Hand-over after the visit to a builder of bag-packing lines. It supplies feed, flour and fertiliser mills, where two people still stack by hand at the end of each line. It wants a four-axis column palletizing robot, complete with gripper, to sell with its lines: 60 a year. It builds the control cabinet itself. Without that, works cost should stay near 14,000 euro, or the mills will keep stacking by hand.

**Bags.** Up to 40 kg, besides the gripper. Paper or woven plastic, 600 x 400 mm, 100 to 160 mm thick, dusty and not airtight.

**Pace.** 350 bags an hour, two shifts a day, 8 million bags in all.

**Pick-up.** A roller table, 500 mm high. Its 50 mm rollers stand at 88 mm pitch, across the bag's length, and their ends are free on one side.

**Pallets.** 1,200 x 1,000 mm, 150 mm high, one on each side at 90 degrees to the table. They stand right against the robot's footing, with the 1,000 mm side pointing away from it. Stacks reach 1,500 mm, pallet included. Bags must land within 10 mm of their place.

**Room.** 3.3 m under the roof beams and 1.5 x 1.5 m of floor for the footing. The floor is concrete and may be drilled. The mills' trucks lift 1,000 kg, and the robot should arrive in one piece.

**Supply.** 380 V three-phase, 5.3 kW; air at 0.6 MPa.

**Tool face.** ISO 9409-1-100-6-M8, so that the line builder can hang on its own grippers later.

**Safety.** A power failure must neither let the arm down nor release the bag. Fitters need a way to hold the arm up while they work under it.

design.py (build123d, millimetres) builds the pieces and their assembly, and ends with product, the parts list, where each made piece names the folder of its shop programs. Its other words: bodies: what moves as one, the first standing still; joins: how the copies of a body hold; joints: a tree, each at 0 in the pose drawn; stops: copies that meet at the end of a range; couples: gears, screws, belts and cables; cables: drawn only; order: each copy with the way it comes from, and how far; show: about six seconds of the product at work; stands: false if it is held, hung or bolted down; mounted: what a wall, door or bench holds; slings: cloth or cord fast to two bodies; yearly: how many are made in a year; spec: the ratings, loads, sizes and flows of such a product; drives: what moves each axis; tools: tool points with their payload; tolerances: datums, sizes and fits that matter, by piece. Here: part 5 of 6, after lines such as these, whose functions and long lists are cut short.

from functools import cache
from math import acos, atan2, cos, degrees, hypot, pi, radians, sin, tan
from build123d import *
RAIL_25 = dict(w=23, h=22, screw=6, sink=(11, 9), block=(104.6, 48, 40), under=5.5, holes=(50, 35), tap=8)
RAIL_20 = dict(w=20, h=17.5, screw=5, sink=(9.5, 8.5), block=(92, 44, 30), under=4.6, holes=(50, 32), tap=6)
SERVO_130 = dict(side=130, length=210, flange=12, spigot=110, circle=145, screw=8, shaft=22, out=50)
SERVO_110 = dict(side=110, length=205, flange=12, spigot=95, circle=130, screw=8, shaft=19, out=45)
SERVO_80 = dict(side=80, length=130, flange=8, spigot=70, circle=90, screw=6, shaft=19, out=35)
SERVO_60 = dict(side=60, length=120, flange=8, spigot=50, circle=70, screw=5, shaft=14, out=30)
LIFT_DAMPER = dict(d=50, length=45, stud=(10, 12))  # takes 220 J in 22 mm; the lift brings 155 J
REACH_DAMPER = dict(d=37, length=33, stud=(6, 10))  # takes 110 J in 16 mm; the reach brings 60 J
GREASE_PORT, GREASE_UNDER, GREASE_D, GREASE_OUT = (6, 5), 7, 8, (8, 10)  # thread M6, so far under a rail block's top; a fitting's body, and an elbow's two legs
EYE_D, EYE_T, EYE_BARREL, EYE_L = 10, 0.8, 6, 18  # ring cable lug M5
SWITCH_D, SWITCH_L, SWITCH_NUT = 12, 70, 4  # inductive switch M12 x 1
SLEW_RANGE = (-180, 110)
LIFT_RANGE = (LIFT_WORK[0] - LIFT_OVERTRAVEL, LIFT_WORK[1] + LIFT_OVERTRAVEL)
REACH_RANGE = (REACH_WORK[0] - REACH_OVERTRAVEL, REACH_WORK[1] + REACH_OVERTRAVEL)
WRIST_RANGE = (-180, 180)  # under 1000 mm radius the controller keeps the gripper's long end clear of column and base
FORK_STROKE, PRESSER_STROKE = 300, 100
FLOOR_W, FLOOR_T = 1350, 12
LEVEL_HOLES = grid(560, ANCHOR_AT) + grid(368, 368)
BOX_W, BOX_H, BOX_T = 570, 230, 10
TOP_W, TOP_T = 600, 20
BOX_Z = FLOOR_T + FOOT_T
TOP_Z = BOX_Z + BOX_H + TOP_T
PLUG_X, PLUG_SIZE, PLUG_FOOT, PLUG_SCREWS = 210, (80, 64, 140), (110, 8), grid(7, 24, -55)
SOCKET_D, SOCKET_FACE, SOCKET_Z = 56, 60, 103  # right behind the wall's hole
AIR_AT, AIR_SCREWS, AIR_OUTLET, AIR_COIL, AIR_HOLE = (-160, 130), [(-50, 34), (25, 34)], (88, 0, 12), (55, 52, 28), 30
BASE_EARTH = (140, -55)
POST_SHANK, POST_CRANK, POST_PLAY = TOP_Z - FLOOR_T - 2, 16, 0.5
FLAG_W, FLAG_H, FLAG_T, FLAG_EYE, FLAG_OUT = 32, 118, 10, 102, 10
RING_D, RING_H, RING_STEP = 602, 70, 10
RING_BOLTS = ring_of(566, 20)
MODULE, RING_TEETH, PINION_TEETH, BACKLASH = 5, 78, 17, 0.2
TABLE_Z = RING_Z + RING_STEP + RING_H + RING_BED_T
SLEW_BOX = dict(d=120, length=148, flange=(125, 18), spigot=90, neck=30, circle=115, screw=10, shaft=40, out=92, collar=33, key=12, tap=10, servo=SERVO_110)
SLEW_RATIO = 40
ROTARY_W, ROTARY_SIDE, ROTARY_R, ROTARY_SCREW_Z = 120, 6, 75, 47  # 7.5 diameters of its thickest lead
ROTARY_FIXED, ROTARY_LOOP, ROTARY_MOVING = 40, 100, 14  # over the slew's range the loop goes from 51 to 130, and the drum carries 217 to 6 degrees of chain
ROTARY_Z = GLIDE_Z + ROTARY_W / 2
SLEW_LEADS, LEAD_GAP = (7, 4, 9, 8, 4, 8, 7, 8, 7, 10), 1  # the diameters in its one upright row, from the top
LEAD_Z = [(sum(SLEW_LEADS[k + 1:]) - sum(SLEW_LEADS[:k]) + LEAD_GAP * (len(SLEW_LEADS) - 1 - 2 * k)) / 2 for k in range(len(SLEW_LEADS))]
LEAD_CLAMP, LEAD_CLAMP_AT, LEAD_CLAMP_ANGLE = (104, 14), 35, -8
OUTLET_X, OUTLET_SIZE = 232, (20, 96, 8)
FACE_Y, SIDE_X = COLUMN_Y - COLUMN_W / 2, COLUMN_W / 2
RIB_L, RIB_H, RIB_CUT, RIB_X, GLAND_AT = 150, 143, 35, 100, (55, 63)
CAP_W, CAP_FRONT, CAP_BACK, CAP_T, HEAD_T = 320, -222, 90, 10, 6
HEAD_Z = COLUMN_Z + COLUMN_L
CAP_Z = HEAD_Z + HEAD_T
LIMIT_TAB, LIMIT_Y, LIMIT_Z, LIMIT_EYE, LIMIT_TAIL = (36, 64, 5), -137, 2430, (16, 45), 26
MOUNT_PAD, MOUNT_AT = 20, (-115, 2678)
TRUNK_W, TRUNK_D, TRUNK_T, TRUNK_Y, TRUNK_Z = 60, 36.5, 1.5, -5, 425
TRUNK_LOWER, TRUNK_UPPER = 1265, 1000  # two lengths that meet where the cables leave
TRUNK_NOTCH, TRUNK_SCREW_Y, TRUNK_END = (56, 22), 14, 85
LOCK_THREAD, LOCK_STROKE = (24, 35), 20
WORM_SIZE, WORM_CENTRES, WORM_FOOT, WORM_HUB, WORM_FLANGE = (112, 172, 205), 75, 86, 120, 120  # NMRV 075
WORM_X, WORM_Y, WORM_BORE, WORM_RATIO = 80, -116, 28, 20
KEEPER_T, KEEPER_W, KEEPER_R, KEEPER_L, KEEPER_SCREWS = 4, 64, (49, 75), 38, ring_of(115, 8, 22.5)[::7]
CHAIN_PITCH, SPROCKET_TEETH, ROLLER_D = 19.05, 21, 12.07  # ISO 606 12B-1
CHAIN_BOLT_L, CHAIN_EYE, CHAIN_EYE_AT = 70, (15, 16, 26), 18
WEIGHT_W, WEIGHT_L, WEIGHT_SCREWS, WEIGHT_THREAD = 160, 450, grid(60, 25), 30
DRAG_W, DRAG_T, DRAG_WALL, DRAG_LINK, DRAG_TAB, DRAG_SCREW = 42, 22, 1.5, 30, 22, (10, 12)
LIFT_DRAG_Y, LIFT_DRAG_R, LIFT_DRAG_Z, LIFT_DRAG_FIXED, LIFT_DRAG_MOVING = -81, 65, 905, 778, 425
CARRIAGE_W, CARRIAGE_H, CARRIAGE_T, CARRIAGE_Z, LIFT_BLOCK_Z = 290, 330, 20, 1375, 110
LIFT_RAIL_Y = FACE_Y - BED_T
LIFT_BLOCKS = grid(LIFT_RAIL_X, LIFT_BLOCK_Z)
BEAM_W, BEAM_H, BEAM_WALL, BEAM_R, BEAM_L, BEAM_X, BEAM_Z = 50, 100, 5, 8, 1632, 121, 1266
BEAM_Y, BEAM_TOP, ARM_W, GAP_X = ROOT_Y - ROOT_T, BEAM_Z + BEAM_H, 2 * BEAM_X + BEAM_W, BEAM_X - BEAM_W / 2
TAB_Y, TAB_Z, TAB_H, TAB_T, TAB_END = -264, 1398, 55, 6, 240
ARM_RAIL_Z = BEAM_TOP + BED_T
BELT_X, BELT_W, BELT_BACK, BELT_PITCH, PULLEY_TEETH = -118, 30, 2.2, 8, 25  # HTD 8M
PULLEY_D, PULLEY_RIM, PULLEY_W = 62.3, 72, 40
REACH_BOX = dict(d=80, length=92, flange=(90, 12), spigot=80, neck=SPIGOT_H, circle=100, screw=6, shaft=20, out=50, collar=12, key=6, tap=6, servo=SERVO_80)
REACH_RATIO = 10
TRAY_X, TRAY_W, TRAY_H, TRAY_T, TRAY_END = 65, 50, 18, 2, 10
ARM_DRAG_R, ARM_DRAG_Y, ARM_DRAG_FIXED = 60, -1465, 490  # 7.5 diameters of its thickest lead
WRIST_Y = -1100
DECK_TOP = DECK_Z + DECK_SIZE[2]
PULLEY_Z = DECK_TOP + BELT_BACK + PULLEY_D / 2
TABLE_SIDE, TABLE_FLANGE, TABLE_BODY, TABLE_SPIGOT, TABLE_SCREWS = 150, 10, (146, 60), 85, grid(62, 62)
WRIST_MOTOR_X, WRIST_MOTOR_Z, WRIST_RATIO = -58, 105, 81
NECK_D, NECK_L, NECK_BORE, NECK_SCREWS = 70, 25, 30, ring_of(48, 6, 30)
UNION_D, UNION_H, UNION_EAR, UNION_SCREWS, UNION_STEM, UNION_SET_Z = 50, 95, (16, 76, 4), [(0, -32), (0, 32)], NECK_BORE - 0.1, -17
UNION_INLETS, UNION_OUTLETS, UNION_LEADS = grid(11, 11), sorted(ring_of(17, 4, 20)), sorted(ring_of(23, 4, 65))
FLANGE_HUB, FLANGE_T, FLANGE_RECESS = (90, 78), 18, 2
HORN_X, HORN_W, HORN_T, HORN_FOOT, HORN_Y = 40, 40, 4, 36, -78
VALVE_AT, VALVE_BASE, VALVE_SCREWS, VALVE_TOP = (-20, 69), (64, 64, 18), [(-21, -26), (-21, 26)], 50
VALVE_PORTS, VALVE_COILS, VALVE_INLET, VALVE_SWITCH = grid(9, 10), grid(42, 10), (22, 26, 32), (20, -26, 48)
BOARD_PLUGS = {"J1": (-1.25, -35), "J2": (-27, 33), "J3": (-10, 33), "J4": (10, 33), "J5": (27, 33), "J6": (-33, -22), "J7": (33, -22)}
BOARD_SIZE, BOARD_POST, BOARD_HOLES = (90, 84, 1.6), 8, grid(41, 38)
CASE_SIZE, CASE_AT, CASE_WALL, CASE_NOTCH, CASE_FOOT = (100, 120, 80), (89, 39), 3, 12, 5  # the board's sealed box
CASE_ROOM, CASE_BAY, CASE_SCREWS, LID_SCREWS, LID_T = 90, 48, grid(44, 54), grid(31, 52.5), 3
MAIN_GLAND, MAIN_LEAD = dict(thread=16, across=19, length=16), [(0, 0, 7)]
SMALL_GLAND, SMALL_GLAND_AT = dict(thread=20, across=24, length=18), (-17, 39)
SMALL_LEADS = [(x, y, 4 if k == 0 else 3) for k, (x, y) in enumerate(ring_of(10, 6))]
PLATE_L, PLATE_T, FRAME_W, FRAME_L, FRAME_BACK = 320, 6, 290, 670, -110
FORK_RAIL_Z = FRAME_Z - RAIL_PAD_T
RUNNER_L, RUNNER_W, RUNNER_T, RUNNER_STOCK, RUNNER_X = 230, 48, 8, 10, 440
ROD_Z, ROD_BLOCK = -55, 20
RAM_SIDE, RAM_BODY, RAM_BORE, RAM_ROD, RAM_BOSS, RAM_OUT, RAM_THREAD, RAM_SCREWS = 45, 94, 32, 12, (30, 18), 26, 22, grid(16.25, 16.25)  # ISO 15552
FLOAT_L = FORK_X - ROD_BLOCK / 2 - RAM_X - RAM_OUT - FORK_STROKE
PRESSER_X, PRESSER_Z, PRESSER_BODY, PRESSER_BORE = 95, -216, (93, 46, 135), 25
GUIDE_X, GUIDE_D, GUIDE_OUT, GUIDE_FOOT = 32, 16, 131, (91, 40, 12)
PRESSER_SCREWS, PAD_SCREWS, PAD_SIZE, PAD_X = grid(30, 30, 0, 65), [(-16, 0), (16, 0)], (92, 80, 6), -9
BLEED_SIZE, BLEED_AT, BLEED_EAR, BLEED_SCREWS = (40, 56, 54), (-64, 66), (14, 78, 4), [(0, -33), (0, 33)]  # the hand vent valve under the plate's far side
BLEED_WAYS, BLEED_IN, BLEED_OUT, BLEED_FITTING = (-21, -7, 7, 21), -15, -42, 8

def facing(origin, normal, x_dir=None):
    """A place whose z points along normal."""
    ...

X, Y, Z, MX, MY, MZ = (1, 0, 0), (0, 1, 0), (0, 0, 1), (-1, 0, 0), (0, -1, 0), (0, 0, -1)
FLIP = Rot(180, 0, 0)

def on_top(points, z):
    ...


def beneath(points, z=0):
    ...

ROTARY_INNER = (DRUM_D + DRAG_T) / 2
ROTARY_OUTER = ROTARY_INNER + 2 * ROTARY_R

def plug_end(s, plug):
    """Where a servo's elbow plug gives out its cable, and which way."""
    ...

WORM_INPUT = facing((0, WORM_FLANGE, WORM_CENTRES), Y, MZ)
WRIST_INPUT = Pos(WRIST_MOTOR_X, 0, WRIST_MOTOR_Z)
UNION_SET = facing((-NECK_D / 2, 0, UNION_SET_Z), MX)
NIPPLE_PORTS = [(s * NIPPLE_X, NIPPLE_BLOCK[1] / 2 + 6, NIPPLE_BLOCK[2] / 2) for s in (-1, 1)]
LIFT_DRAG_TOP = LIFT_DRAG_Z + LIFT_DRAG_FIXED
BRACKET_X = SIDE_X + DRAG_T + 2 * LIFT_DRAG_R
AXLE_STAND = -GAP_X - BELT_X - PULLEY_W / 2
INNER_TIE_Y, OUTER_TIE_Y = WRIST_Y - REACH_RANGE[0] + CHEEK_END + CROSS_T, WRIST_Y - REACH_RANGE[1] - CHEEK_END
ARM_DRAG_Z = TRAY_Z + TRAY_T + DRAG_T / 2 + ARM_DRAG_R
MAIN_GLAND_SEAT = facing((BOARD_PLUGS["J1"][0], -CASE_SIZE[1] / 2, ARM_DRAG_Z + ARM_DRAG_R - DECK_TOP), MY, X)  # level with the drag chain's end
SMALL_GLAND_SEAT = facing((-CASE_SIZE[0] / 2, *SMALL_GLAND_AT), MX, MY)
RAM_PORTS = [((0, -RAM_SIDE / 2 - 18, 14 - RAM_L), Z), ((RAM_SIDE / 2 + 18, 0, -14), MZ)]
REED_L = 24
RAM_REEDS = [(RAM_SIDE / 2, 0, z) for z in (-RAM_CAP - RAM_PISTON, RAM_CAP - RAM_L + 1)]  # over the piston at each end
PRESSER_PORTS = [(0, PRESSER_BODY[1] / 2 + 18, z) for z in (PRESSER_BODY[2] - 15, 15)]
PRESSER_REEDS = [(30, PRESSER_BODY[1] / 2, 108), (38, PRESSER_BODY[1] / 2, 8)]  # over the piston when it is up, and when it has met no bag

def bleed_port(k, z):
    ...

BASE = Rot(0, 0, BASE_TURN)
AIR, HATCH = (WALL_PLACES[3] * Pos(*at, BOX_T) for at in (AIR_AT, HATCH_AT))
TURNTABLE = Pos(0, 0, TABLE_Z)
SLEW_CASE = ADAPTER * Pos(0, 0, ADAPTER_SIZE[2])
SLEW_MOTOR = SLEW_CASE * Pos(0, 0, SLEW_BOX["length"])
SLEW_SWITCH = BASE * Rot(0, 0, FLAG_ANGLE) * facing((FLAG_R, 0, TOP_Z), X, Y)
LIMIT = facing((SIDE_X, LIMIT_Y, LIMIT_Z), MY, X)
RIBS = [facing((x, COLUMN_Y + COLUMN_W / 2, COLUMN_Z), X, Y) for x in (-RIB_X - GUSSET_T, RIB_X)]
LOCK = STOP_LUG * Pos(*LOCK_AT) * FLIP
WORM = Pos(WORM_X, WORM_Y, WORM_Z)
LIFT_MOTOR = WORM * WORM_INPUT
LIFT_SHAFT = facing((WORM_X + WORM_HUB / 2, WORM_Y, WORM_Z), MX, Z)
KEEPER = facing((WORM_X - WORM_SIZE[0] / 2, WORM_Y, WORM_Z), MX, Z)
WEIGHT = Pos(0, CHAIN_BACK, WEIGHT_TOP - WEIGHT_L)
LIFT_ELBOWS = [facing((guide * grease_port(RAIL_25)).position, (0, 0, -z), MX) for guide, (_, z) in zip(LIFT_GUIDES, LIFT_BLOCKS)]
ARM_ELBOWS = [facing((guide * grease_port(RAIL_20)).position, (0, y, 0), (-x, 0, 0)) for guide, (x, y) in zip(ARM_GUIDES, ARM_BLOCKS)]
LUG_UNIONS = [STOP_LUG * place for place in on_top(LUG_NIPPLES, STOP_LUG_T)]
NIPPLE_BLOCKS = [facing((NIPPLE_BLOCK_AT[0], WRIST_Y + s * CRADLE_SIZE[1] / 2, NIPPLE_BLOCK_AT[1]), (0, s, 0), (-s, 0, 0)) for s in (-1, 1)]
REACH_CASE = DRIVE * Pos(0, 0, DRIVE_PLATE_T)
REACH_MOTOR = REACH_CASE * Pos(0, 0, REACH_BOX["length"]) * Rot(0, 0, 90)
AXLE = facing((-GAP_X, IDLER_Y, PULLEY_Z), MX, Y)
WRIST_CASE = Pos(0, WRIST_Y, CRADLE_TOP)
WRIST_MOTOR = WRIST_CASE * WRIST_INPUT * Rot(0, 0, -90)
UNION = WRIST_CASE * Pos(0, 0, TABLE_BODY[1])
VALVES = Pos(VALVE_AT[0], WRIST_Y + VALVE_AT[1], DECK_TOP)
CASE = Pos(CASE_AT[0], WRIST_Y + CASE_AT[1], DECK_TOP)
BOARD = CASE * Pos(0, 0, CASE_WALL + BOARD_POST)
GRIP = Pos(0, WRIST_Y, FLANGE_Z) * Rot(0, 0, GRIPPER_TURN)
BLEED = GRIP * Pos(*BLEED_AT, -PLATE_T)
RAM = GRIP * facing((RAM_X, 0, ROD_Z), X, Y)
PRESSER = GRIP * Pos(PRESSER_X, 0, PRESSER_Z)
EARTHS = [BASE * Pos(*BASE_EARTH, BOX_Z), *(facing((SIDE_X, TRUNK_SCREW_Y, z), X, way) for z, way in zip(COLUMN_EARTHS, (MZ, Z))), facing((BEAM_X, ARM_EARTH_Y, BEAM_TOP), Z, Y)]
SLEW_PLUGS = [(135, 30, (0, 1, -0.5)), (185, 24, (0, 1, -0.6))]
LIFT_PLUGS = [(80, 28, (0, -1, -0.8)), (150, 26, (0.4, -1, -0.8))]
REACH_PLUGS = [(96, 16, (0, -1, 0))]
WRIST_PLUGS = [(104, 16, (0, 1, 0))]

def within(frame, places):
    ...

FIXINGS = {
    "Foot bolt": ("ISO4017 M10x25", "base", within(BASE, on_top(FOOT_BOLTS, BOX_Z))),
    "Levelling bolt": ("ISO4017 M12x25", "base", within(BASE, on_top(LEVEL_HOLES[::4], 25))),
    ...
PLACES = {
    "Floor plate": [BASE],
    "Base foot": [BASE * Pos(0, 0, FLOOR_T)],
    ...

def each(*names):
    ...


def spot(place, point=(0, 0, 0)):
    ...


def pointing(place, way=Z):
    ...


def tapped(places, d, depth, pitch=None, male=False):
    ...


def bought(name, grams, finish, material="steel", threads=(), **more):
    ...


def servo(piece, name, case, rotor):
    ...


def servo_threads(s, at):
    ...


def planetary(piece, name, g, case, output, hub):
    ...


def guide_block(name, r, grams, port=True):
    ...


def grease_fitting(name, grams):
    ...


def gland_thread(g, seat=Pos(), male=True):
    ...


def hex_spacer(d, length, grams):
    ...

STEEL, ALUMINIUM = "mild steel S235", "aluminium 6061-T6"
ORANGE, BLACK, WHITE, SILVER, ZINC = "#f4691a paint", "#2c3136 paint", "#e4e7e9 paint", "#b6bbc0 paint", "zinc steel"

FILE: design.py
MADE = [
    (STEEL, "#9d9e9b paint", ["Floor plate"]),
    (STEEL, BLACK, ["Base foot", "Base wall", "Service wall", "Base hatch", "Base top", "Stop post", "Switch post", "Counterweight"]),
    (STEEL, ORANGE, ["Turntable", "Column", "Foot gusset", "Motor rib", "Column head", "Limit tab", "Slew drum", "Cap plate", "Hand cover", "Slew adapter", "Carriage plate", "Limit flag", "Root plate", "Belt beam", "Tray beam",
                     "Backing plate", "Arm knee", "Inner tie", "Outer tie", "Nose plate", "Idler plate", "Bracket tab"]),
    (STEEL, ZINC, ["End washer", "Stop block", "Stop lug", "Chain keeper", "Chain anchor", "Drive plate", "Chain horn", "Rod block"]),
    (STEEL, WHITE, ["Slew dog"]),
    (STEEL, SILVER, ["Gripper plate", "Frame side", "Frame end", "Rail pad", "Stripper head", "Stripper leg", "Stripper plate", "Ram mount", "Presser hanger", "Fork runner", "Fork post", "Fork top bar",
                     "Fork bottom bar", "Fork web", "Tine", "Tine arch", "Rod lug"]),
    ("steel DC01", WHITE, ["Arm cover", "Cover nose", "Cover ledge", "Lower trunking", "Upper trunking"]),
    ("galvanised steel DX51D", ZINC, ["Chain tray"]),
    ("stainless steel 304", "stainless steel", ["Drag bracket", "Glide floor", "Guide wall"]),
    ("foam", "grey rubber", ["Inner dam", "Outer dam", "Lift rail dam", "Arm rail dam"]),
    ("steel C45", "blackened steel", ["Pinion", "Idler axle"]),
    ("steel C45", ZINC, ["Lift shaft", "Tool flange", "Centring ring"]),
    (ALUMINIUM, "aluminium", ["Trolley deck", "Trolley cheek", "Wrist plate", "Presser plate"]),
    ("acetal (POM)", "white plastic", ["Weight shoe"]),
    ("FR4", "green plastic", ["Junction board"]),
]
# Threads for the levelling bolts and the chain bolt, which are set to height and held by lock nuts.
LOCKED = {"Floor plate": {"threads": tapped(on_top(LEVEL_HOLES, FLOOR_T), 12, FLOOR_T)}, "Counterweight": {"threads": tapped([Pos(0, 0, WEIGHT_L)], 12, WEIGHT_THREAD)}}

SLEWING = "four-point ball slewing bearing 602 x 80, internal gear module 5, 78 teeth"
CONNECTOR = "keyed round power and signal socket, 64 poles, 500 V 16 A, with earth contact, in a junction housing with cable grommet"
WORM_BOX = "worm gearbox NMRV075 20:1, bore 28, for a 130 servo"
WRIST_BOX = "hollow cycloidal reducer size 10C, 81:1, 98 N m (245 peak), main bearing for 686 N m of tilt"
UNION_NAME = "rotary union with four air ways, 1 MPa, and slip ring 6 x 2 A"
EPOXY = "metal-filled epoxy resin for bedding, 160 MPa, poured"
RAM_NAME = "pneumatic cylinder ISO 15552, bore 32 x 300, with flow controls and two reed switches"
PRESSER_NAME = "three-rod guided pneumatic cylinder, bore 25 x 100, with flow controls and two reed switches"
LOCK_NAME = "indexing plunger M24 x 2 with rest position, hardened pin 16 x 20"
CASE_NAME = "polycarbonate enclosure 120 x 100 x 83, IP66, with a clear lid, brass inserts and two gland threads"
BLEED_NAME = "residual-pressure vent valve for four 6 mm lines, 1 MPa, with a latching push button"
BOUGHT = {
    "Proximity switch": bought("inductive proximity switch M12, 24 V PNP, 8 mm", 30, "nickel", threads=tapped([Pos(0, 0, SWITCH_L)], SWITCH_D, SWITCH_L, 1, True)),
    "Switch nut": bought("sensor nut M12 x 1", 4, "nickel", threads=tapped([Pos(0, 0, SWITCH_NUT)], SWITCH_D, SWITCH_NUT, 1)),
    "Base connector": bought(CONNECTOR, 1300, "grey paint", "aluminium"),
    "Connector grommet": bought(CONNECTOR, 25, "black rubber", "rubber"),
    "Air unit": bought("air unit G1/4: lock-out valve, filter regulator 0.6 MPa with pressure switch, soft-start and dump valve 24 V 2.5 W", 900, "grey paint", "aluminium"),
    "Air grommet": bought("rubber grommet for a hole of 30", 4, "black rubber", "rubber"),
    "Earth lug": bought("ring cable lug M5 for 4 mm2, with toothed face", 2, "nickel", "copper"),
    "Slot grommet": bought("rubber grommet for a slot 32 x 64", 9, "black rubber", "rubber"),
    "Access plug": bought("rubber blanking plug 30", 5, "black rubber", "rubber"),
    "Bearing spacer": bought("steel spacer sleeve 15.2 x 20 x 18", 19, "steel"),
    "Cable mount": bought("self-adhesive cable tie mount 20 x 20", 1.2, "white plastic", "PA6"),
    "Shoe sleeve": bought("steel spacer sleeve 8.4 x 12 x 15", 7, ZINC),
    "Slewing bearing inner ring": bought(SLEWING, 39000, "steel"),
    "Slewing bearing outer ring": bought(SLEWING, 43000, "#a9aeae paint", threads=tapped(on_top(RING_BOLTS, RING_H), 16, 32)),
    "Slewing bearing seal": bought(SLEWING, 85, "black rubber", "rubber NBR"),
    "Ring bed": bought(EPOXY, 280, "grey plastic", "epoxy resin"),
    "Lift rail bed": bought(EPOXY, 480, "grey plastic", "epoxy resin"),
    "Arm rail bed": bought(EPOXY, 260, "grey plastic", "epoxy resin"),
    "Cable gland": bought("cable gland M25, two holes", 20, "grey plastic", "PA6", tapped([Pos()], 25, 10, male=True)),
    **planetary("Slew reducer", "planetary reducer 120 for a pinion, 40:1, 260 N m (520 peak), shaft 40 in a taper roller neck for 12 kN across", SLEW_BOX, 8300, 2100, 300),
    **servo("Slew servo", "AC servo motor 110, 1.5 kW, 5 N m, 3000 rpm, 24 V spring brake 8 N m", 5700, 2400),
    "Lift rail": bought("profile rail HGR25 x 2260", 7200, "steel"),
    "Lift rail block": guide_block("profile rail block HGH25HA", RAIL_25, 690),
    "Grease elbow": grease_fitting("swivel elbow M6 for 4 mm grease tube", 6),
    "Grease union": grease_fitting("straight fitting M6 for 4 mm grease tube", 4),
    "Grease nipple": grease_fitting("grease nipple DIN 71412 A M6", 3),
    "Nipple block": bought("grease nipple block, two ways, for 4 mm tube", 45, "aluminium", "aluminium"),
    "Arm lock": bought(LOCK_NAME, 115, "blackened steel", threads=tapped([Pos()], *LOCK_THREAD, male=True)),
    "Arm lock pin": bought(LOCK_NAME, 125, "blackened steel"),
    "Buffer": bought("rubber buffer 25 x 20 with M6 stud", 16, "black rubber", "rubber", tapped([Pos()], 6, 6, male=True)),
    "Lift damper": bought("elastomer profile damper 50, 22 mm stroke, 220 J, with M10 stud", 75, "black rubber", "rubber", tapped([Pos()], *LIFT_DAMPER["stud"], male=True)),
    "Reach damper": bought("elastomer profile damper 37, 16 mm stroke, 110 J, with M6 stud", 30, "black rubber", "rubber", tapped([Pos()], *REACH_DAMPER["stud"], male=True)),
    "Worm gearbox": bought(WORM_BOX, 5800, "#cfd2d4 paint", "aluminium",
                           servo_threads(SERVO_130, WORM_INPUT) + tapped(within(WORM.inverse() * KEEPER, on_top(KEEPER_SCREWS, 0)), 8, 14)),
    "Worm gearbox cap": bought(WORM_BOX, 12, "black rubber", "rubber NBR"),
    "Worm gearbox wheel": bought(WORM_BOX, 2400, "steel"),
    "Worm gearbox worm": bought(WORM_BOX, 850, "steel"),
    **servo("Lift servo", "AC servo motor 130, 2.6 kW, 10 N m, 2500 rpm, 24 V spring brake 16 N m", 8600, 3300),
    "Wheel key": bought("parallel key DIN 6885 A 8 x 7 x 100", 43, "steel"),
    "Sprocket key": bought("parallel key DIN 6885 A 8 x 7 x 63", 27, "steel"),
    "Sprocket": bought("sprocket 12B-1, 21 teeth, hardened, hub 60 x 70, bore 28 with two keyways", 2050, "blackened steel"),
    "Lift chain": bought("roller chain 12B-1, 29 kN, 121 links and two connecting links", 2750, "blackened steel"),
    "Chain bolt": bought("chain anchor bolt M12 for 12B-1", 90, ZINC, threads=tapped([Pos()], 12, CHAIN_BOLT_L, male=True)),
    "Trunking spacer": hex_spacer(4, TRUNK_D - TRUNK_T, 14),
    "Junction box": bought(CASE_NAME, 230, "grey plastic", "PC", tapped(on_top(BOARD_HOLES, CASE_WALL + BOARD_POST), 3, BOARD_POST) + tapped(on_top(LID_SCREWS, CASE_SIZE[2]), 4, 12)
                           + gland_thread(MAIN_GLAND, MAIN_GLAND_SEAT, False) + gland_thread(SMALL_GLAND, SMALL_GLAND_SEAT, False)),
    "Junction box lid": bought(CASE_NAME, 40, "clear", "PC"),
    "Junction box seal": bought(CASE_NAME, 1, "black rubber", "foam"),
    "Main gland": bought("cable gland M16 x 1.5, IP68", 7, "grey plastic", "PA6", gland_thread(MAIN_GLAND)),
    "Six-way gland": bought("cable gland M20 x 1.5 with a six-hole insert, IP68", 11, "grey plastic", "PA6", gland_thread(SMALL_GLAND)),
    "Lead clamp": bought("rubber-lined strain relief clamp for ten leads in a row", 35, "black plastic", "PA6"),
    "Bellows": bought("way bellows, coated fabric, 260 wide, 1900 open, 200 shut", 900, "#1d1f22 plastic", "fabric", flexible=True),
    "Lift drag chain": bought("drag chain 19 x 39, R65", 260, "black plastic", "PA6", flexible=True),
    "Arm drag chain": bought("drag chain 19 x 39, R60", 200, "black plastic", "PA6", flexible=True),
    "Rotary drag chain": bought("rotary drag chain 19 x 108, R75 both ways, with gliding side plates", 520, "black plastic", "PA6", flexible=True),
    "Arm rail": bought("profile rail HGR20 x 1370", 3030, "steel"),
    "Arm rail block": guide_block("profile rail block HGH20HA", RAIL_20, 390),
    "Fork rail": bought("profile rail HGR20 x 580", 1280, "steel"),
    "Fork rail block": guide_block("profile rail block HGH20HA", RAIL_20, 390, port=False),
    **planetary("Reach reducer", "planetary reducer 80, 10:1, 50 N m, shaft for 3 kN across", REACH_BOX, 1700, 550, 200),
    **servo("Reach servo", "AC servo motor 80, 750 W, 2.4 N m, 3000 rpm, 24 V spring brake 3.2 N m", 2300, 800),
    "Drive pulley": bought("timing pulley HTD 8M, 25 teeth, 30 wide, bore 20 with keyway", 290, "aluminium", "aluminium", tapped([facing((0, PULLEY_D / 2, PULLEY_W / 2), Y)], 6, (PULLEY_D - REACH_BOX["shaft"]) / 2)),
    "Idler pulley": bought("timing idler HTD 8M, 25 teeth, 30 wide, for two 6002", 250, "aluminium", "aluminium"),
    "Idler bearing inner ring": {"bought": "BEARING 6002"},
    "Idler bearing outer ring": {"bought": "BEARING 6002"},
    "Axle clip": {"bought": "DIN6799 12"},
    "Toothed belt": bought("toothed belt HTD 8M, 8 mm pitch, 30 wide, steel cord", 400, "black rubber", "rubber"),
    "Belt clamp": bought("toothed clamp plate HTD 8M-30", 150, "aluminium", "aluminium"),
    "Wrist reducer": bought(WRIST_BOX, 4600, "blackened steel", threads=servo_threads(SERVO_60, WRIST_INPUT) + tapped(on_top(UNION_SCREWS, TABLE_BODY[1]), 4, 7)),
    "Wrist reducer output": bought(WRIST_BOX, 4000, "blackened steel", threads=tapped(beneath(NECK_SCREWS, -NECK_L), 6, 14) + tapped([UNION_SET], 4, (NECK_D - NECK_BORE) / 2)),
    "Wrist reducer input": bought(WRIST_BOX, 220, "steel"),
    **servo("Wrist servo", "AC servo motor 60, 400 W, 1.27 N m, 3000 rpm, 24 V spring brake 1.3 N m", 1300, 430),
    "Rotary union": bought(UNION_NAME, 380, "aluminium", "aluminium"),
    "Rotary union rotor": bought(UNION_NAME, 620, "stainless steel"),
    "Valve block": bought("manifold with two 5/3 closed-centre double solenoid valves, 24 V 2.5 W, with hand overrides, silencers and a pressure switch", 560, "aluminium", "aluminium"),
    "Vent valve": bought(BLEED_NAME, 330, "aluminium", "aluminium"),
    "Vent valve button": bought(BLEED_NAME, 6, "red plastic", "PA6"),
    "Rod shim": bought("shim ring DIN 988 8 x 14 x 1", 0.8, "steel"),
    "Presser pad": bought("rubber pad NBR 50 Shore A, 92 x 80 x 30", 250, "black rubber", "rubber NBR"),
    "Frame plug": bought("tube plug 25 x 25", 3, "black plastic", "LDPE"),
    "Bar plug": bought("tube plug 30 x 40", 5, "black plastic", "LDPE"),
    "Fork cylinder": bought(RAM_NAME, 1050, "aluminium", "aluminium", tapped(on_top(RAM_SCREWS, 0), 6, 16)),
    "Fork cylinder rod": bought(RAM_NAME, 400, "chrome", threads=tapped([Pos(0, 0, RAM_OUT + FORK_STROKE + RAM_THREAD)], 10, RAM_THREAD, 1.25, True)),
    "Floating joint": bought("floating joint M10 x 1.25", 120, ZINC, threads=tapped(beneath([(0, 0)]), 10, RAM_THREAD + 2, 1.25) + tapped([Pos(0, 0, FLOAT_L + ROD_BLOCK + 11)], 10, ROD_BLOCK + 11, 1.25, True)),
    "Presser cylinder": bought(PRESSER_NAME, 1250, "aluminium", "aluminium", tapped([facing((x, -PRESSER_BODY[1] / 2, z), MY) for x, z in PRESSER_SCREWS], 6, 12)),
    "Presser cylinder rods": bought(PRESSER_NAME, 900, "chrome", threads=tapped(beneath(PAD_SCREWS, -GUIDE_OUT - GUIDE_FOOT[2]), 6, GUIDE_FOOT[2])),
}

BODIES = {
    "base": [],
    "column": each("Slewing bearing outer ring", "Slewing bearing seal", "Inner dam", "Outer dam", "Ring bed", "Turntable", "Slew drum", "Slot grommet", "Access plug", "Slew dog", "Column", "Foot gusset", "Motor rib", "Cable gland", "Column head", "Limit tab", "Cable mount", "Slew adapter", "Slew reducer",
                   "Slew servo", "Lift rail dam", "Lift rail bed", "Lift rail", "Stop block", "Lift damper", "Cap plate", "Hand cover", "Worm gearbox", "Worm gearbox cap", "Chain keeper", "Lift chain", "Lift servo", "Trunking spacer", "Lower trunking", "Upper trunking", "Bellows", "Lift drag chain")
    + each("Switch nut")[2:] + each("Earth lug")[1:3] + ["Proximity switch-2", "Lead clamp-2"],
    "slew pinion": each("Slew reducer output", "Pinion") + ["End washer-1"],
    "slew rotor": each("Slew servo rotor", "Slew reducer input"),
    "lift sprocket": each("Worm gearbox wheel", "Lift shaft", "Wheel key", "Sprocket key", "Sprocket") + ["End washer-2"],
    "lift rotor": each("Lift servo rotor", "Worm gearbox worm"),
    "counterweight": each("Counterweight", "Weight shoe", "Shoe sleeve") + ["Chain bolt-2"],
    "arm": each("Lift rail block", "Carriage plate", "Chain anchor", "Limit flag", "Stop lug", "Arm lock", "Grease union", "Grease nipple", "Root plate", "Belt beam", "Tray beam", "Backing plate", "Arm knee", "Inner tie", "Outer tie", "Nose plate", "Idler plate", "Bracket tab", "Drag bracket",
                "Arm cover", "Cover nose", "Cover ledge", "Arm rail dam", "Arm rail bed", "Arm rail", "Reach damper", "Drive plate", "Reach reducer", "Reach servo", "Idler axle", "Idler bearing inner ring", "Bearing spacer", "Axle clip", "Toothed belt", "Chain tray", "Arm drag chain")
    + ["Chain bolt-1", "Earth lug-4"] + each("Grease elbow")[:4],
    "lock pin": each("Arm lock pin"),
    "drive pulley": each("Reach reducer output", "Drive pulley"),
    "reach rotor": each("Reach servo rotor", "Reach reducer input"),
    "idler": each("Idler pulley", "Idler bearing outer ring"),
    "trolley": each("Arm rail block", "Trolley deck", "Trolley cheek", "Wrist plate", "Wrist reducer", "Wrist servo", "Rotary union", "Belt clamp", "Chain horn", "Valve block", "Nipple block",
                    "Junction box", "Junction box lid", "Junction box seal", "Main gland", "Six-way gland", "Junction board") + each("Grease elbow")[4:],
    "wrist rotor": each("Wrist servo rotor", "Wrist reducer input"),
    "gripper": each("Wrist reducer output", "Rotary union rotor", "Tool flange", "Centring ring", "Gripper plate", "Frame side", "Frame end", "Frame plug", "Stripper head", "Stripper leg", "Stripper plate", "Ram mount", "Presser hanger",
                    "Fork rail", "Rail pad", "Fork cylinder", "Presser cylinder", "Vent valve", "Vent valve button"),
    "fork": each("Fork rail block", "Fork runner", "Fork post", "Fork top bar", "Fork bottom bar", "Bar plug", "Fork web", "Tine", "Tine arch", "Rod lug", "Rod block", "Rod shim", "Fork cylinder rod", "Floating joint"),
    "presser": each("Presser cylinder rods", "Presser plate", "Presser pad"),
}
for fixing, (_, body, _) in FIXINGS.items():
    BODIES[body] += each(fixing)


def to_all(one, many, how="weld"):
    return [[one, other, how] for other in many]


def in_pairs(first, second, how="weld"):
    return [[a, b, how] for a, b in zip(each(first), each(second))]


# Welds are MAG fillets, but for the backing plate's two plug welds, ground flush, and the TIG seams of the cover's nose and ledge and the hanger's edge.
# The rail pads are stitched on both sides, and the glide floor and guide wall are TIG stitches outside the chain's way. The fork's fillets have 4 mm legs; at the tines' heels and the webs' tips their toes are ground.
# The arm's fillets have 5 mm legs; at the knees' front edges and across the beams' tops at the root plate their toes are ground.
# The dowels are m6 in H7 holes, pressed in with retaining compound; dowels, and the bearings' outer rings in their bought pulley, are drawn near nominal size
# The flange's dowel is pressed in on the bench, with the rim's back on the anvil, before the flange goes onto the wrist reducer.
# The root dowels' holes are reamed through carriage and root plate together, and the dowels are driven once the arm is bolted on.
WALLS = each("Base wall", "Service wall")
JOINS = (
    to_all("Base foot-1", WALLS) + to_all("Base top-1", WALLS + each("Switch post")) + [[a, b, "weld"] for a, b in zip(WALLS, WALLS[1:] + WALLS[:1])]
    + to_all("Glide floor-1", each("Base foot", "Guide wall"))
    + to_all("Turntable-1", each("Column", "Foot gusset", "Motor rib", "Slew drum")) + to_all("Column-1", each("Foot gusset", "Motor rib", "Column head", "Limit tab"))
    + to_all("Root plate-1", each("Belt beam", "Tray beam", "Arm knee")) + to_all("Belt beam-1", each("Inner tie", "Outer tie", "Nose plate", "Idler plate", "Backing plate") + ["Arm knee-1"])
    + to_all("Tray beam-1", each("Inner tie", "Outer tie", "Nose plate") + ["Arm knee-2"]) + [["Arm knee-2", "Bracket tab-1", "weld"], ["Arm cover-1", "Cover nose-1", "weld"], ["Cover nose-1", "Cover ledge-1", "weld"]]
    + to_all("Gripper plate-1", each("Frame side", "Ram mount", "Presser hanger")) + in_pairs("Frame side", "Rail pad") + [[a, b, "weld"] for a in each("Frame side") for b in each("Frame end")]
    + to_all("Stripper head-1", each("Stripper leg")) + to_all("Stripper plate-1", each("Stripper leg")) + [["Ram mount-1", "Presser hanger-1", "weld"]]
    + in_pairs("Fork runner", "Fork post") + in_pairs("Fork web", "Fork post") + in_pairs("Fork web", "Fork runner") + to_all("Fork top bar-1", each("Fork post", "Rod lug"))
    + to_all("Fork bottom bar-1", each("Fork post", "Tine", "Tine arch"))
    + to_all("Column-1", each("Lift rail dam", "Lift rail bed"), "glue") + to_all("Slewing bearing outer ring-1", each("Inner dam", "Outer dam"), "glue")
    + [[beam, piece, "glue"] for name in ("Arm rail dam", "Arm rail bed") for beam, piece in zip(each("Belt beam", "Tray beam"), each(name))]
    + [["Turntable-1", "Ring bed-1", "glue"], ["Presser plate-1", "Presser pad-1", "glue"], ["Stop post-1", "Base top-1", "rests"]]
    + [["Column-1", "Cable mount-1", "glue"], ["Tool flange-1", "Flange dowel-1", "press"], ["Idler axle-1", "Axle clip-1", "snap"]] + to_all("Carriage plate-1", each("Root dowel"), "press")
    + to_all("Turntable-1", each("Slot grommet", "Access plug"), "press") + [["Service wall-1", "Air grommet-1", "press"]] + to_all("Chain tray-1", each("Tray clinch nut"), "press")
    + to_all("Idler pulley-1", each("Idler bearing outer ring"), "press") + to_all("Idler axle-1", each("Idler bearing inner ring"), "press")
    + [[f"Frame side-{k % 2 + 1}", plug, "press"] for k, plug in enumerate(each("Frame plug"))] + to_all("Fork bottom bar-1", each("Bar plug"), "press")
)


def hinge(name, on, place, moves=None, **more):
    return {"name": name, "type": "hinge", "on": on, "moves": moves or name, "at": spot(place), "axis": pointing(place), **more}


def slide(name, on, moves, at, axis, ends, **more):
    return {"name": name, "type": "slide", "on": on, "moves": moves, "at": list(at), "axis": list(axis), "range": list(ends), **more}


JOINTS = [
    hinge("slew", "base", TURNTABLE, "column", range=list(SLEW_RANGE)),
    hinge("slew pinion", "column", SLEW_CASE),
    hinge("slew rotor", "column", SLEW_MOTOR),
    slide("lift", "column", "arm", (0, LIFT_RAIL_Y - RAIL_25["h"] / 2, CARRIAGE_Z), Z, LIFT_RANGE),
    hinge("lift sprocket", "column", LIFT_SHAFT * Pos(0, 0, WORM_HUB / 2)),
    hinge("lift rotor", "column", LIFT_MOTOR),
    slide("counterweight", "column", "counterweight", spot(WEIGHT, (0, 0, WEIGHT_L / 2)), MZ, LIFT_RANGE),
    slide("arm lock", "arm", "lock pin", spot(LOCK), X, (0, LOCK_STROKE), holds_by=["Arm lock pin-1", "Arm lock-1"]),
    slide("reach", "arm", "trolley", (0, WRIST_Y, ARM_RAIL_Z + RAIL_20["h"] / 2), MY, REACH_RANGE),
    hinge("drive pulley", "arm", REACH_CASE),
    hinge("reach rotor", "arm", REACH_MOTOR),
    hinge("idler", "arm", AXLE * Pos(0, 0, AXLE_STAND + PULLEY_W / 2) * FLIP),
    hinge("wrist", "trolley", WRIST_CASE, "gripper", range=list(WRIST_RANGE)),
    hinge("wrist rotor", "trolley", WRIST_MOTOR),
    slide("fork", "gripper", "fork", spot(GRIP, (RUNNER_X, 0, FORK_RAIL_Z - RAIL_20["h"] / 2)), pointing(GRIP, MX), (0, FORK_STROKE)),
    slide("presser", "gripper", "presser", spot(PRESSER), Z, (0, PRESSER_STROKE)),
]

COUPLES = [
    {"follows": "slew pinion", "drive": "slew", "ratio": -RING_TEETH / PINION_TEETH, "between": ["Pinion-1", "Slewing bearing inner ring-1"]},
    {"follows": "slew rotor", "drive": "slew pinion", "ratio": SLEW_RATIO, "between": ["Slew reducer input-1", "Slew reducer output-1"], "unit": True},
    {"follows": "lift sprocket", "drive": "lift", "ratio": 360 / (SPROCKET_TEETH * CHAIN_PITCH), "between": ["Chain bolt-1", "Sprocket-1"], "belt": "Lift chain-1"},
    {"follows": "counterweight", "drive": "lift sprocket", "ratio": SPROCKET_TEETH * CHAIN_PITCH / 360, "between": ["Sprocket-1", "Chain bolt-2"], "belt": "Lift chain-1"},
    {"follows": "lift rotor", "drive": "lift sprocket", "ratio": WORM_RATIO, "between": ["Worm gearbox worm-1", "Worm gearbox wheel-1"], "unit": True},
    {"follows": "drive pulley", "drive": "reach", "ratio": -360 / (PULLEY_TEETH * BELT_PITCH), "between": ["Belt clamp-1", "Drive pulley-1"], "belt": "Toothed belt-1"},
    {"follows": "idler", "drive": "drive pulley", "between": ["Drive pulley-1", "Idler pulley-1"], "belt": "Toothed belt-1"},
    {"follows": "reach rotor", "drive": "drive pulley", "ratio": REACH_RATIO, "between": ["Reach reducer input-1", "Reach reducer output-1"], "unit": True},
    {"follows": "wrist rotor", "drive": "wrist", "ratio": -WRIST_RATIO, "between": ["Wrist reducer input-1", "Wrist reducer output-1"], "unit": True},
]


# ---------------------------------------------------------------- cables
def cable(d, finish, *corners):
    """A cable along straight runs between corners (body, point) or (body, point, radius), bent at 3.2 diameters."""
    points = [Vector(*c[1]) for c in corners]
    runs = [b - a for a, b in zip(points, points[1:])]
    ways = [run.normalized() for run in runs]
    through = [(corners[0][0], points[0], ways[0])]
    for k, (body, _, *radius) in enumerate(corners[1:-1], 1):
        turn = radians(ways[k - 1].get_angle(ways[k]))
        lead = min((radius[0] if radius else 3.2 * d) * tan(turn / 2), (points[k] - through[-1][1]).length, runs[k].length * (0.9 if radius or k == len(runs) - 1 else 0.5))
        for point, way in ((points[k] - ways[k - 1] * lead, ways[k - 1]), (points[k] + ways[k] * lead, ways[k])):
            if (point - through[-1][1]).length > 1:
                through.append((body, point, way))
    through.append((corners[-1][0], points[-1], ways[-1]))
    return {"d": d, "finish": finish, "through": [[body, [round(v, 2) for v in point], [round(v, 4) for v in way]] for body, point, way in through]}


def bend_round(body, r, start, end, z):
    """The two corners of an arc about the slewing axis."""
    quarter = (end - start) / 4
    return [(body, spot(BASE * Rot(0, 0, start + n * quarter), (r / cos(radians(quarter)), 0, z)), r) for n in (1, 3)]


def riser(k, x, y):
    """Lead k of the row: from the connector through the clamp on the guide wall, the rotary drag chain and the clamp on the drum, and up through the turntable's slot.
    Only its length in the chain moves; from the drum's clamp on it turns with the column."""
    z, loop, clamp = ROTARY_Z + LEAD_Z[k], BASE * Rot(0, 0, ROTARY_LOOP), BASE * Rot(0, 0, LEAD_CLAMP_ANGLE)
    foot = lambda height: ("column", spot(clamp, (ROTARY_INNER + x - INNER_ROW, y - 56, height)))
    return [*into_base((OUTLET_X, PLUG_SIZE[1] / 2, z)), ("base", spot(BASE * Rot(0, 0, ROTARY_FIXED), (ROTARY_OUTER, -74, z))), *bend_round("base", ROTARY_OUTER, ROTARY_FIXED, ROTARY_LOOP, z),
            *(("base", spot(loop, (r, ROTARY_R, z)), ROTARY_R) for r in (ROTARY_OUTER, ROTARY_INNER)), *bend_round("column", ROTARY_INNER, ROTARY_LOOP, LEAD_CLAMP_ANGLE, z),
            ("column", spot(clamp, (ROTARY_INNER, -LEAD_CLAMP[1], z))), foot(z), foot(ROTARY_Z + ROTARY_W * 0.7), ("column", (x, y, TOP_Z + 25)), ("column", (x, y, TABLE_Z))]


def into(body, frame, s, plug, lead=48):
    end, way = plug_end(s, plug)
    return [(body, spot(frame, end + way * lead)), (body, spot(frame, end))]


INNER_ROW, OUTER_ROW, LANE = SIDE_X + 14, SIDE_X + 26, 9
ARM_LEADS = (3, 5, 7, 8)  # each lane's place in the rotary drag chain
GLAND = spot(RIBS[1], GLAND_AT)
TRUNK_TOP = TRUNK_Z + TRUNK_LOWER + TRUNK_UPPER
OVER_Z = PULLEY_Z + SERVO_80["side"] / 2 + REACH_PLUGS[0][1]


def slew_cable(k, y, dz, x, plug):
    ends = into("column", SLEW_MOTOR, SERVO_110, plug, 58)
    last = ends[0][1]
    return cable(SLEW_LEADS[k], "black rubber", *riser(k, OUTER_ROW, y), ("column", (OUTER_ROW, y, TRUNK_Z - 20)), ("column", (172 + dz, GLAND[1], GLAND[2] + dz)), ("column", (x, GLAND[1], GLAND[2] + dz)),
                 ("column", (x, GLAND[1], last[2] - 110)), ("column", (last[0], last[1] - 25, last[2] - 75)), *ends)


def lift_cable(k, y, plug):
    x = CAP_W / 2 + 12
    return cable(SLEW_LEADS[k], "black rubber", *riser(k, OUTER_ROW, y), ("column", (OUTER_ROW, y, TRUNK_TOP + 8)), ("column", (x, y + 8, HEAD_Z - 12)), ("column", (x, y + 20, CAP_Z + 45)), *into("column", LIFT_MOTOR, SERVO_130, plug))


def to_arm(lane):
    """Up the trunking, through the lift drag chain, along the bracket and in under the cover."""
    y = LIFT_DRAG_Y + LANE * (lane - 1.5)
    r = 49 - LANE * lane
    near, far, low = SIDE_X + DRAG_T / 2, BRACKET_X - DRAG_T / 2, LIFT_DRAG_Z - LIFT_DRAG_R
    top, z, x, back = LIFT_DRAG_TOP + 2 + r, TAB_Z + 14 + LANE * lane, GAP_X + 6 + LANE * lane, TAB_Y + 12
    return [*riser(ARM_LEADS[lane], INNER_ROW, y + 2 * r), ("column", (INNER_ROW, y + 2 * r, top), r), ("column", (near, y, top), r), ("column", (near, y, low), LIFT_DRAG_R), ("column", (far, y, low), LIFT_DRAG_R),
            ("arm", (far, y, LIFT_DRAG_Z + LIFT_DRAG_MOVING)), ("arm", (far, y, z), 28 + LANE * lane), ("arm", (far, back, z)), ("arm", (x, back, z)), ("arm", (x, back, OVER_Z))]

def to_trolley(lane):
    """On over the reach servo, down into the tray and through the arm drag chain."""
    x, drop, loop = TRAY_X + LANE * (lane - 2), INNER_TIE_Y - 9, ARM_DRAG_Y - ARM_DRAG_R
    low, high = ARM_DRAG_Z - ARM_DRAG_R, ARM_DRAG_Z + ARM_DRAG_R
    return [*to_arm(lane), ("arm", (GAP_X + 6 + LANE * lane, drop, OVER_Z)), ("arm", (x, drop, low)), ("arm", (x, loop, low), ARM_DRAG_R), ("arm", (x, loop, high), ARM_DRAG_R),
            ("trolley", (x, WRIST_Y + HORN_Y, high))]


def on_trolley(x, y, z=ARM_DRAG_Z + ARM_DRAG_R):
    return "trolley", (x, WRIST_Y + y, z)


def board_plug(ref, rise=0):
    return "trolley", spot(BOARD, (*BOARD_PLUGS[ref], BOARD_SIZE[2] + 7 + rise))


def over(d, finish, start, end, z):
    """A lead or tube on the trolley that goes up to z, across and down."""
    return cable(d, finish, *(("trolley", point) for point in (start, (*start[:2], z), (*end[:2], z), end)))


def to_box(k, ref, start, turn_x, *via):
    """A lead on the trolley that goes through hole k of the six-way gland to its plug."""
    x, y, d = SMALL_LEADS[k]
    _, y, z = spot(CASE * SMALL_GLAND_SEAT, (x, y, 0))
    plug = board_plug(ref)[1]
    inside = [(CASE_AT[0] - 36, y, z)] * (abs(plug[1] - y) > 1)
    return cable(d, "black rubber", *(("trolley", point) for point in (start, *via, (turn_x, y, z), *inside, (*plug[:2], z), plug)))


def coil_lead(k, ref, coil, turn_x):
    return to_box(k, ref, spot(VALVES, (*coil, VALVE_TOP - 6)), turn_x, spot(VALVES, (*coil, VALVE_TOP + 8)))


def grease_line(body, elbow, *via):
    return cable(4, "white plastic", *((body, point) for point in (spot(elbow, (GREASE_OUT[1], 0, GREASE_OUT[0])), *via)))


def lift_grease(elbow, union):
    """Behind the carriage plate to the stop lug."""
    (_, y, z), end = spot(elbow, (0, 0, GREASE_OUT[0])), spot(union, (0, 0, GREASE_OUT[1]))
    return grease_line("arm", elbow, *([(50, y, z), (0, *end[1:])] if elbow.position.X > 0 else []), end)


def reach_grease(elbow, seat):
    """Along the cheek's outer face, and down into its nipple block."""
    end = min((spot(seat, port) for port in NIPPLE_PORTS), key=lambda point: abs(point[0] - elbow.position.X))
    return grease_line("trolley", elbow, (*end[:2], elbow.position.Z), end)


def from_union(d, finish, at, z, frame, end, way, lead, *via):
    """From the face of the union's rotor down to z under the gripper's plate, and on to the vent valve or a cylinder."""
    face = FLANGE_T - FLANGE_RECESS
    return cable(d, finish, *(("gripper", spot(GRIP, p)) for p in ((*at, face), (*at, z), *via)), ("gripper", spot(frame, Vector(end) + Vector(way) * lead)), ("gripper", spot(frame, end)))


def hose_to_vent(k):
    x, y = UNION_OUTLETS[k]
    return from_union(6, "grey plastic", (x, y), BLEED_IN - PLATE_T, BLEED, bleed_port(k, BLEED_IN), X, x - BLEED_AT[0] - bleed_port(k, 0)[0])


def hose(k, frame, tip, way, out, *via):
    """From the vent valve to a cylinder's elbow."""
    start, end = Vector(bleed_port(k, BLEED_OUT)), Vector(tip) + Vector(way) * 16
    return cable(6, "grey plastic", *(("gripper", point) for point in (spot(BLEED, start), spot(BLEED, start + (out, 0, 0)), *(spot(GRIP, p) for p in via), spot(frame, end + Vector(way) * 30), spot(frame, end))))


def reed_lead(k, frame, end, way, run, *via):
    x, y = UNION_LEADS[k]
    return from_union(3, "black rubber", (x, y), -13, frame, end, way, 14, (x, run, -13), *via)


def lug(body, k, out=0):
    return body, spot(EARTHS[k], (EYE_L + out, 0, EYE_BARREL / 2))


def arm_earth():
    """From the column's upper earth screw round the outside of the drag chain's bend, and past the root screw's head to the arm's."""
    r, y, back, z = LIFT_DRAG_R + 6.5, LIFT_DRAG_Y, TAB_Y + 12, TAB_Z + 5
    middle, over = SIDE_X + DRAG_T / 2 + LIFT_DRAG_R, (TRUNK_SCREW_Y - y) / 2
    near, far, low, top = middle - r, middle + r, LIFT_DRAG_Z - r, LIFT_DRAG_TOP + over
    return cable(4, EARTH_LEAD, lug("column", 2), ("column", (near, TRUNK_SCREW_Y, top), over), ("column", (near, y, top), over), ("column", (near, y, low), r), ("column", (far, y, low), r),
                 ("arm", (far, y, LIFT_DRAG_Z + LIFT_DRAG_MOVING)), ("arm", (far, y, z)), ("arm", (far, back, z)), ("arm", (BEAM_X + 15, back, z)), lug("arm", 3, 12), lug("arm", 3))


def into_base(*points):
    return [("base", spot(BASE, point)) for point in points]


def round_rim(out):
    """On the foot along the base's walls, clear of all that turns."""
    return [(-out, -out, LOW_Z), (out, -out, LOW_Z)]


EARTH_LEAD = "#9bb52c plastic"
INLET = spot(VALVES, VALVE_INLET)
TRUNK_OUT, LOW_Z, RIM = BOX_Z + SOCKET_Z, BOX_Z + 6, BOX_W / 2 - BOX_T - 14
AIR_IN = (-BOX_W / 2 + 40, -AIR_AT[0] - AIR_OUTLET[0], BOX_Z + AIR_AT[1])
AIR_LEAD_Z = ROTARY_Z + LEAD_Z[ARM_LEADS[2]]

# Supply, from the cabinet through the base connector; the cabinet holds the PLC, the four servo drives, the braking resistor and the safety relay.
#   380 V three-phase, 16 A breaker, through two stop contactors in series -> servo drives.
#   Stop buttons and gate switches give a stop of category 1 (IEC 60204-1) in two channels. At once the drives ramp down, the slew in 0.5 s and 20 degrees, and the air is dumped.
#     After 0.6 s the safety relay opens both contactors, sets safe torque off and drops all four brakes. If the mains fail, the brakes alone stop the slew in 15 degrees and the reach in 60 mm.
#   Slew drive, 3.5 A (10 A peak)   -> slew servo: power cable 4 x 1.5 mm2 with a brake pair, and encoder cable, through the gland in the motor rib.
#   Lift drive, 6 A (16 A peak)     -> lift servo: power cable 4 x 1.5 mm2 with a brake pair, and encoder cable, up the trunking.
#   Reach drive, 2.2 A (6 A peak)   -> reach servo: hybrid cable 4 x 0.75 mm2 with a brake pair and an encoder pair, through the lift drag chain.
#   Wrist drive, 1.2 A (3.6 A peak) -> wrist servo: hybrid cable 4 x 0.5 mm2 with a brake pair and an encoder pair, through all three drag chains.
#   The drives limit their torque to the peaks that are listed under drives, and keep to the working ranges by their absolute encoders. Paths are planned for 3 m/s2 at the bag.
#   The lift drive trips when its torque leaves the band of arm less counterweight: the fork has landed, the weight is caught, or the chain is slack.
#   24 V 3 A through the safety relay and each drive's brake output -> the brakes of slew (0.6 A), lift (1 A), reach (0.4 A) and wrist (0.3 A).
#   24 V 0.5 A -> the slew's home switch, the lift's upper limit switch and the air unit's pressure switch, each to a PLC input.
#   24 V 1 A through the safety relay -> the air unit's dump valve, and by a twelve-core cable -> junction board J1, in its sealed box, fused at 0.5 A:
#     J2 fork shut, J3 fork open, J4 presser down, J5 presser up (coils, from four PLC outputs);
#     J6, through the slip ring, the four reed switches, and J7 the pressure switch on the presser's down line (to five PLC inputs, one each).
#     A bag counts as held when the fork is shut, the presser is at neither end, and its pressure stands.
#   Air: the plant's 8 mm line -> air unit, 0.6 MPa -> tube, through all three drag chains -> valve block -> rotary union -> vent valve -> four 6 mm tubes -> both cylinders.
#     Without current both valves shut all their ports: neither cylinder starts a stroke, and the bag stays clamped.
#     The red button at the gripper's back vents all four lines, with no current or supply, and latches: fork and presser can then be moved by hand.
#   Each power cable carries the earth core from the connector's earth contact to its servo's case; 4 mm2 leads bond base, column and arm, each at a screw of its own on bare steel.
#   All that moves is drag chain cable, for a radius of 7.5 diameters.
#   Grease: one 4 mm tube to each rail block of lift and reach, from four nipples on the stop lug and two on each cheek of the trolley.
CABLES = [
    cable(30, "black rubber", *into_base((PLUG_X + SOCKET_FACE, 0, TRUNK_OUT), (BOX_W / 2 + 50, 0, TRUNK_OUT), (BOX_W / 2 + 180, 40, FLOOR_T + 16), (BOX_W / 2 + 180, FLOOR_W / 2, FLOOR_T + 16))),
    cable(4, "black rubber", ("base", spot(SLEW_SWITCH, (0, FLAG_EYE, SWITCH_L - FLAG_OUT))), ("base", spot(SLEW_SWITCH, (0, FLAG_EYE, SWITCH_L + 5))), ("base", spot(SLEW_SWITCH, (5, FLAG_EYE - 26, SWITCH_L + 5))),
          *(("base", spot(SLEW_SWITCH, p)) for p in ((8, FLAG_EYE - 30, FLAG_T + 4), (8, 4, FLAG_T + 4))),
          *into_base((TOP_W / 2 - 60, TOP_W / 2 + 12, TOP_Z + 4), (TOP_W / 2 - 100, TOP_W / 2 + 6, TRUNK_OUT + 30), (0, BOX_W / 2 + 20, TRUNK_OUT), (0, RIM + 4, TRUNK_OUT), (40, RIM + 4, LOW_Z),
                     (130, 240, LOW_Z), (240, 150, LOW_Z), (RIM, 110, LOW_Z), (OUTLET_X + 10, 60, TRUNK_OUT + 22), (OUTLET_X + 10, PLUG_SIZE[1] / 2, TRUNK_OUT + 22))),
    cable(5, "black rubber", *(("base", spot(AIR, p)) for p in (AIR_COIL, Vector(AIR_COIL) + (0, 22, 0), (AIR_OUTLET[0] + 10, AIR_COIL[1] + 22, AIR_COIL[2]), (AIR_OUTLET[0] + 10, 3, 20))),
          *into_base((AIR_IN[0], AIR_IN[1] - 10, AIR_IN[2] + 3), (AIR_IN[0] + 14, AIR_IN[1] - 10, LOW_Z), *round_rim(-AIR_IN[0]), (-AIR_IN[0], -70, LOW_Z), (OUTLET_X, -50, LOW_Z + 14),
                     (OUTLET_X, -PLUG_SIZE[1] / 2, LOW_Z + 14))),
    slew_cable(2, 5, -4, 68, SLEW_PLUGS[0]),
    slew_cable(0, 16, 4.5, 77, SLEW_PLUGS[1]),
    lift_cable(9, -25, LIFT_PLUGS[0]),
    lift_cable(6, -14, LIFT_PLUGS[1]),
    cable(4, "white plastic", *riser(4, OUTER_ROW, -5), ("column", (OUTER_ROW, -5, TRUNK_TOP + 8)), ("column", (CAP_W / 2 + 22, -30, HEAD_Z - 12)), ("column", (CAP_W / 2 + 8, -60, CAP_Z + 40)),
          ("column", (CAP_W / 2 + 5, -80, HEAD_Z - 10)), ("column", (SIDE_X + 7, *MOUNT_AT)),
          ("column", (SIDE_X + 12, -92, TRUNK_TOP - 110)), ("column", spot(LIMIT, (*LIMIT_EYE, -LIMIT_TAIL - 18))), ("column", spot(LIMIT, (*LIMIT_EYE, -LIMIT_TAIL)))),
    cable(8, "black rubber", *to_arm(0), into("arm", REACH_MOTOR, SERVO_80, REACH_PLUGS[0])[1]),
    cable(8, "black rubber", *to_trolley(1), on_trolley(TRAY_X - LANE, -SERVO_60["side"] / 2 - WRIST_PLUGS[0][1]), *into("trolley", WRIST_MOTOR, SERVO_60, WRIST_PLUGS[0])),
    cable(8, "grey plastic", ("base", spot(AIR, AIR_OUTLET)), *into_base(AIR_IN, (*AIR_IN[:2], LOW_Z + 10), (-RIM, 0, LOW_Z), *round_rim(RIM), (RIM, -70, LOW_Z), (RIM, -10, AIR_LEAD_Z), (RIM, 45, AIR_LEAD_Z)),
          *to_trolley(2)[1:], on_trolley(TRAY_X, -46), on_trolley(26, -16), on_trolley(INLET[0], INLET[1] - WRIST_Y), ("trolley", INLET)),
    cable(7, "black rubber", *to_trolley(3), on_trolley(TRAY_X + LANE, HORN_Y + 10),
          *(("trolley", spot(CASE * MAIN_GLAND_SEAT, (0, 0, z))) for z in (MAIN_GLAND["length"] + 8, -BOARD_PLUGS["J1"][1] - CASE_SIZE[1] / 2)), board_plug("J1")),
    *(over(6, "grey plastic", spot(VALVES, (*port, VALVE_TOP)), spot(UNION, (*inlet, UNION_H + 10)), DECK_TOP + VALVE_TOP + rise)
      for port, inlet, rise in zip(VALVE_PORTS, UNION_INLETS, (22, 29, 22, 29))),
    *(coil_lead(k, ref, coil, turn_x) for k, ref, coil, turn_x in zip((4, 3, 1, 2), ("J2", "J4", "J3", "J5"), VALVE_COILS, (-8, -4, 2, 5))),
    to_box(0, "J6", spot(UNION, (0, 0, UNION_H)), 0, spot(UNION, (0, 0, UNION_H + 16))),
    to_box(5, "J7", spot(VALVES, VALVE_SWITCH), -16, spot(VALVES, Vector(VALVE_SWITCH) + (0, 0, 14)), spot(VALVES, Vector(VALVE_SWITCH) + (-20, -4, 14))),
    *(hose_to_vent(k) for k in range(len(BLEED_WAYS))),
    hose(0, RAM, *RAM_PORTS[0], 24, (-12, 45, -125)),
    hose(1, RAM, *RAM_PORTS[1], 45),
    hose(2, PRESSER, PRESSER_PORTS[0], MX, 50, (14, 60, -96)),
    hose(3, PRESSER, PRESSER_PORTS[1], MX, 40, (4, 70, -200)),
    reed_lead(0, RAM, Vector(RAM_REEDS[1]) + Vector(2, 0, REED_L), Z, 38, (-25, 27, ROD_Z)),
    reed_lead(1, RAM, Vector(RAM_REEDS[0]) + Vector(2, 0, 0), MZ, 34, (10, 30, ROD_Z)),
    *(reed_lead(k, PRESSER, Vector(at) + Vector(0, 2, REED_L), Z, run, (PRESSER_X + at[0], 42, -25)) for k, at, run in zip((2, 3), PRESSER_REEDS, (50, 46))),
    cable(4, EARTH_LEAD, *into_base((PLUG_X - 10, -PLUG_SIZE[1] / 2, LOW_Z + 14), (PLUG_X - 10, BASE_EARTH[1], LOW_Z + 14)), lug("base", 0, 12), lug("base", 0)),
    cable(4, EARTH_LEAD, *riser(1, INNER_ROW, TRUNK_SCREW_Y), ("column", (INNER_ROW, TRUNK_SCREW_Y, TRUNK_Z - 15)), lug("column", 1, 18), lug("column", 1)),
    arm_earth(),
    *(lift_grease(elbow, union) for elbow, union in zip(LIFT_ELBOWS, LUG_UNIONS)),
    *(reach_grease(elbow, seat) for elbow, seat in zip(ARM_ELBOWS, 2 * NIPPLE_BLOCKS)),
]


# ---------------------------------------------------------------- order of assembly
def put(copies, way, travel):
    return [{"put": copies, "from": list(way), "travel": travel}]


def one_by_one(copies, way, travel):
    return [step for copy in copies for step in put([copy], way, travel)]


def fit(*names, back=False, travel=None, only=slice(None)):
    """Screws, nuts and other small pieces, each along its own axis."""
    steps = []
    for name in names:
        ways = {}
        for copy, place in list(zip(each(name), PLACES[name]))[only]:
            ways.setdefault(tuple(pointing(place, MZ if back else Z)), []).append(copy)
        size = FIXINGS[name][0].split("x") if name in FIXINGS else []
        for way, copies in ways.items():
            steps += put(copies, way, travel or (float(size[1]) + 12 if len(size) > 1 else 30))
    return steps


def fit_in_base(name, travel, way_out, only=slice(None)):
    """Along its own axis first, and then out of the base's box."""
    return [{"put": [copy], "path": [pointing(place, (0, 0, travel)), *way_out]} for copy, place in list(zip(each(name), PLACES[name]))[only]]


def in_place(name, how):
    return [{"put": each(name), "in_place": how}]


def first(*names):
    return [{"put": each(*names)}]


def group(name, steps, way, travel):
    return [{"group": name, "steps": steps}] + put(["@" + name], way, travel)


def run_on(name, moves, order):
    """Rail blocks, slid on over the rail's end: (travel along the rail, way off it) for each."""
    return [{"put": [each(name)[k]], "path": [list(m) for m in moves(k)]} for k in order]


GX, MGX = pointing(GRIP, X), pointing(GRIP, MX)
BY_TOP, BY_HATCH = [[0, 0, 300]], [[0, 0, 40], pointing(BASE, (0, -150, 0)), pointing(BASE, (-500, 0, 0))]
# Column and arm lie on trestles while their rails are bedded. The counterweight is lowered onto the service bar, and the carriage hangs in the crane, until the chain is hung
# and linked to the weight through the cap's hand hole. The leads have no steps of their own
ORDER = (
    first("Floor plate") + fit("Levelling nut", "Levelling bolt")
    + group("base box", first("Base foot") + put(each("Glide floor"), Z, 20) + put(each("Guide wall"), Z, 20) + one_by_one(WALLS, Z, 40) + put(each("Base top"), Z, 40) + put(each("Switch post"), Z, 40), Z, 100)
    + fit("Foot bolt") + [{"put": each("Base connector", "Connector grommet"), "path": [[0, 0, 5], pointing(BASE, (-PLUG_X, 0, 0)), [0, 0, 300]]}] + fit("Connector screw", travel=330)
    + put(["Earth lug-1"], Z, 330) + fit("Base earth screw", travel=330) + fit("Air grommet", "Air unit", "Air unit screw")
    + [{"put": each("Rotary drag chain"), "path": [[0, 0, 15], pointing(BASE, (-55, -135, 0)), [0, 0, 300]]}]
    + fit_in_base("Rotary chain fixed screw", 100, BY_TOP) + fit_in_base("Lead clamp", 100, BY_TOP, slice(1)) + fit_in_base("Wall clamp screw", 80, BY_TOP)
    + put(each("Stop post"), Z, POST_SHANK + 20) + fit("Buffer")
    + put(each("Slewing bearing inner ring", "Slewing bearing outer ring", "Slewing bearing seal"), Z, 200) + fit("Inner ring screw") + put(each("Inner dam", "Outer dam"), Z, 20)
    + group("column weldment", first("Turntable") + put(each("Column"), Z, 40) + put(each("Foot gusset", "Motor rib"), Z, 40) + put(each("Column head"), Z, 40) + put(each("Limit tab"), X, 40) + put(each("Slew drum"), MZ, 40)
            + put(each("Lift rail dam"), MY, 70) + put(each("Lift rail"), MY, 70) + fit("Lift rail screw") + in_place("Lift rail bed", "poured") + fit("Plumbing set screw"), Z, 400)
    + fit("Turntable screw") + in_place("Ring bed", "poured") + put(each("Slew dog"), Z, 40) + fit("Dog screw")
    + fit_in_base("Rotary chain moving screw", 15, BY_HATCH) + fit_in_base("Lead clamp", 10, BY_HATCH, slice(1, 2)) + fit_in_base("Drum clamp screw", 31, BY_HATCH) + fit("Base hatch", "Hatch screw")
    + fit("Proximity switch", travel=70) + put(["Switch nut-1"], pointing(SLEW_SWITCH, MZ), 20) + put(["Switch nut-2"], pointing(SLEW_SWITCH), 50) + put(["Switch nut-3"], Y, 20) + put(["Switch nut-4"], MY, 60)
    + group("slew drive", first("Slew reducer", "Slew reducer output", "Slew reducer input") + put(each("Slew adapter"), MZ, 110) + fit("Slew reducer screw") + put(each("Pinion"), MZ, 80)
            + put(["End washer-1"], MZ, 20) + fit("Pinion screw, thread lock") + put(each("Slew servo", "Slew servo rotor"), Z, 70) + fit("Slew servo screw"), Z, 250)
    + fit("Adapter washer", "Adapter screw", "Cable gland", "Cable mount", "Slot grommet", "Access plug") + fit("Earth lug", only=slice(1, 3)) + fit("Column earth washer", "Column earth screw")
    + run_on("Lift rail block", lambda k: [(0, 0, HEAD_Z - 55 - CARRIAGE_Z - LIFT_BLOCKS[k][1]), (0, -80, 0)], (0, 2, 1, 3)) + fit("Grease elbow", only=slice(4), travel=15)
    + put(each("Stop block"), MX, 40) + fit("Stop block screw", "Lift damper")
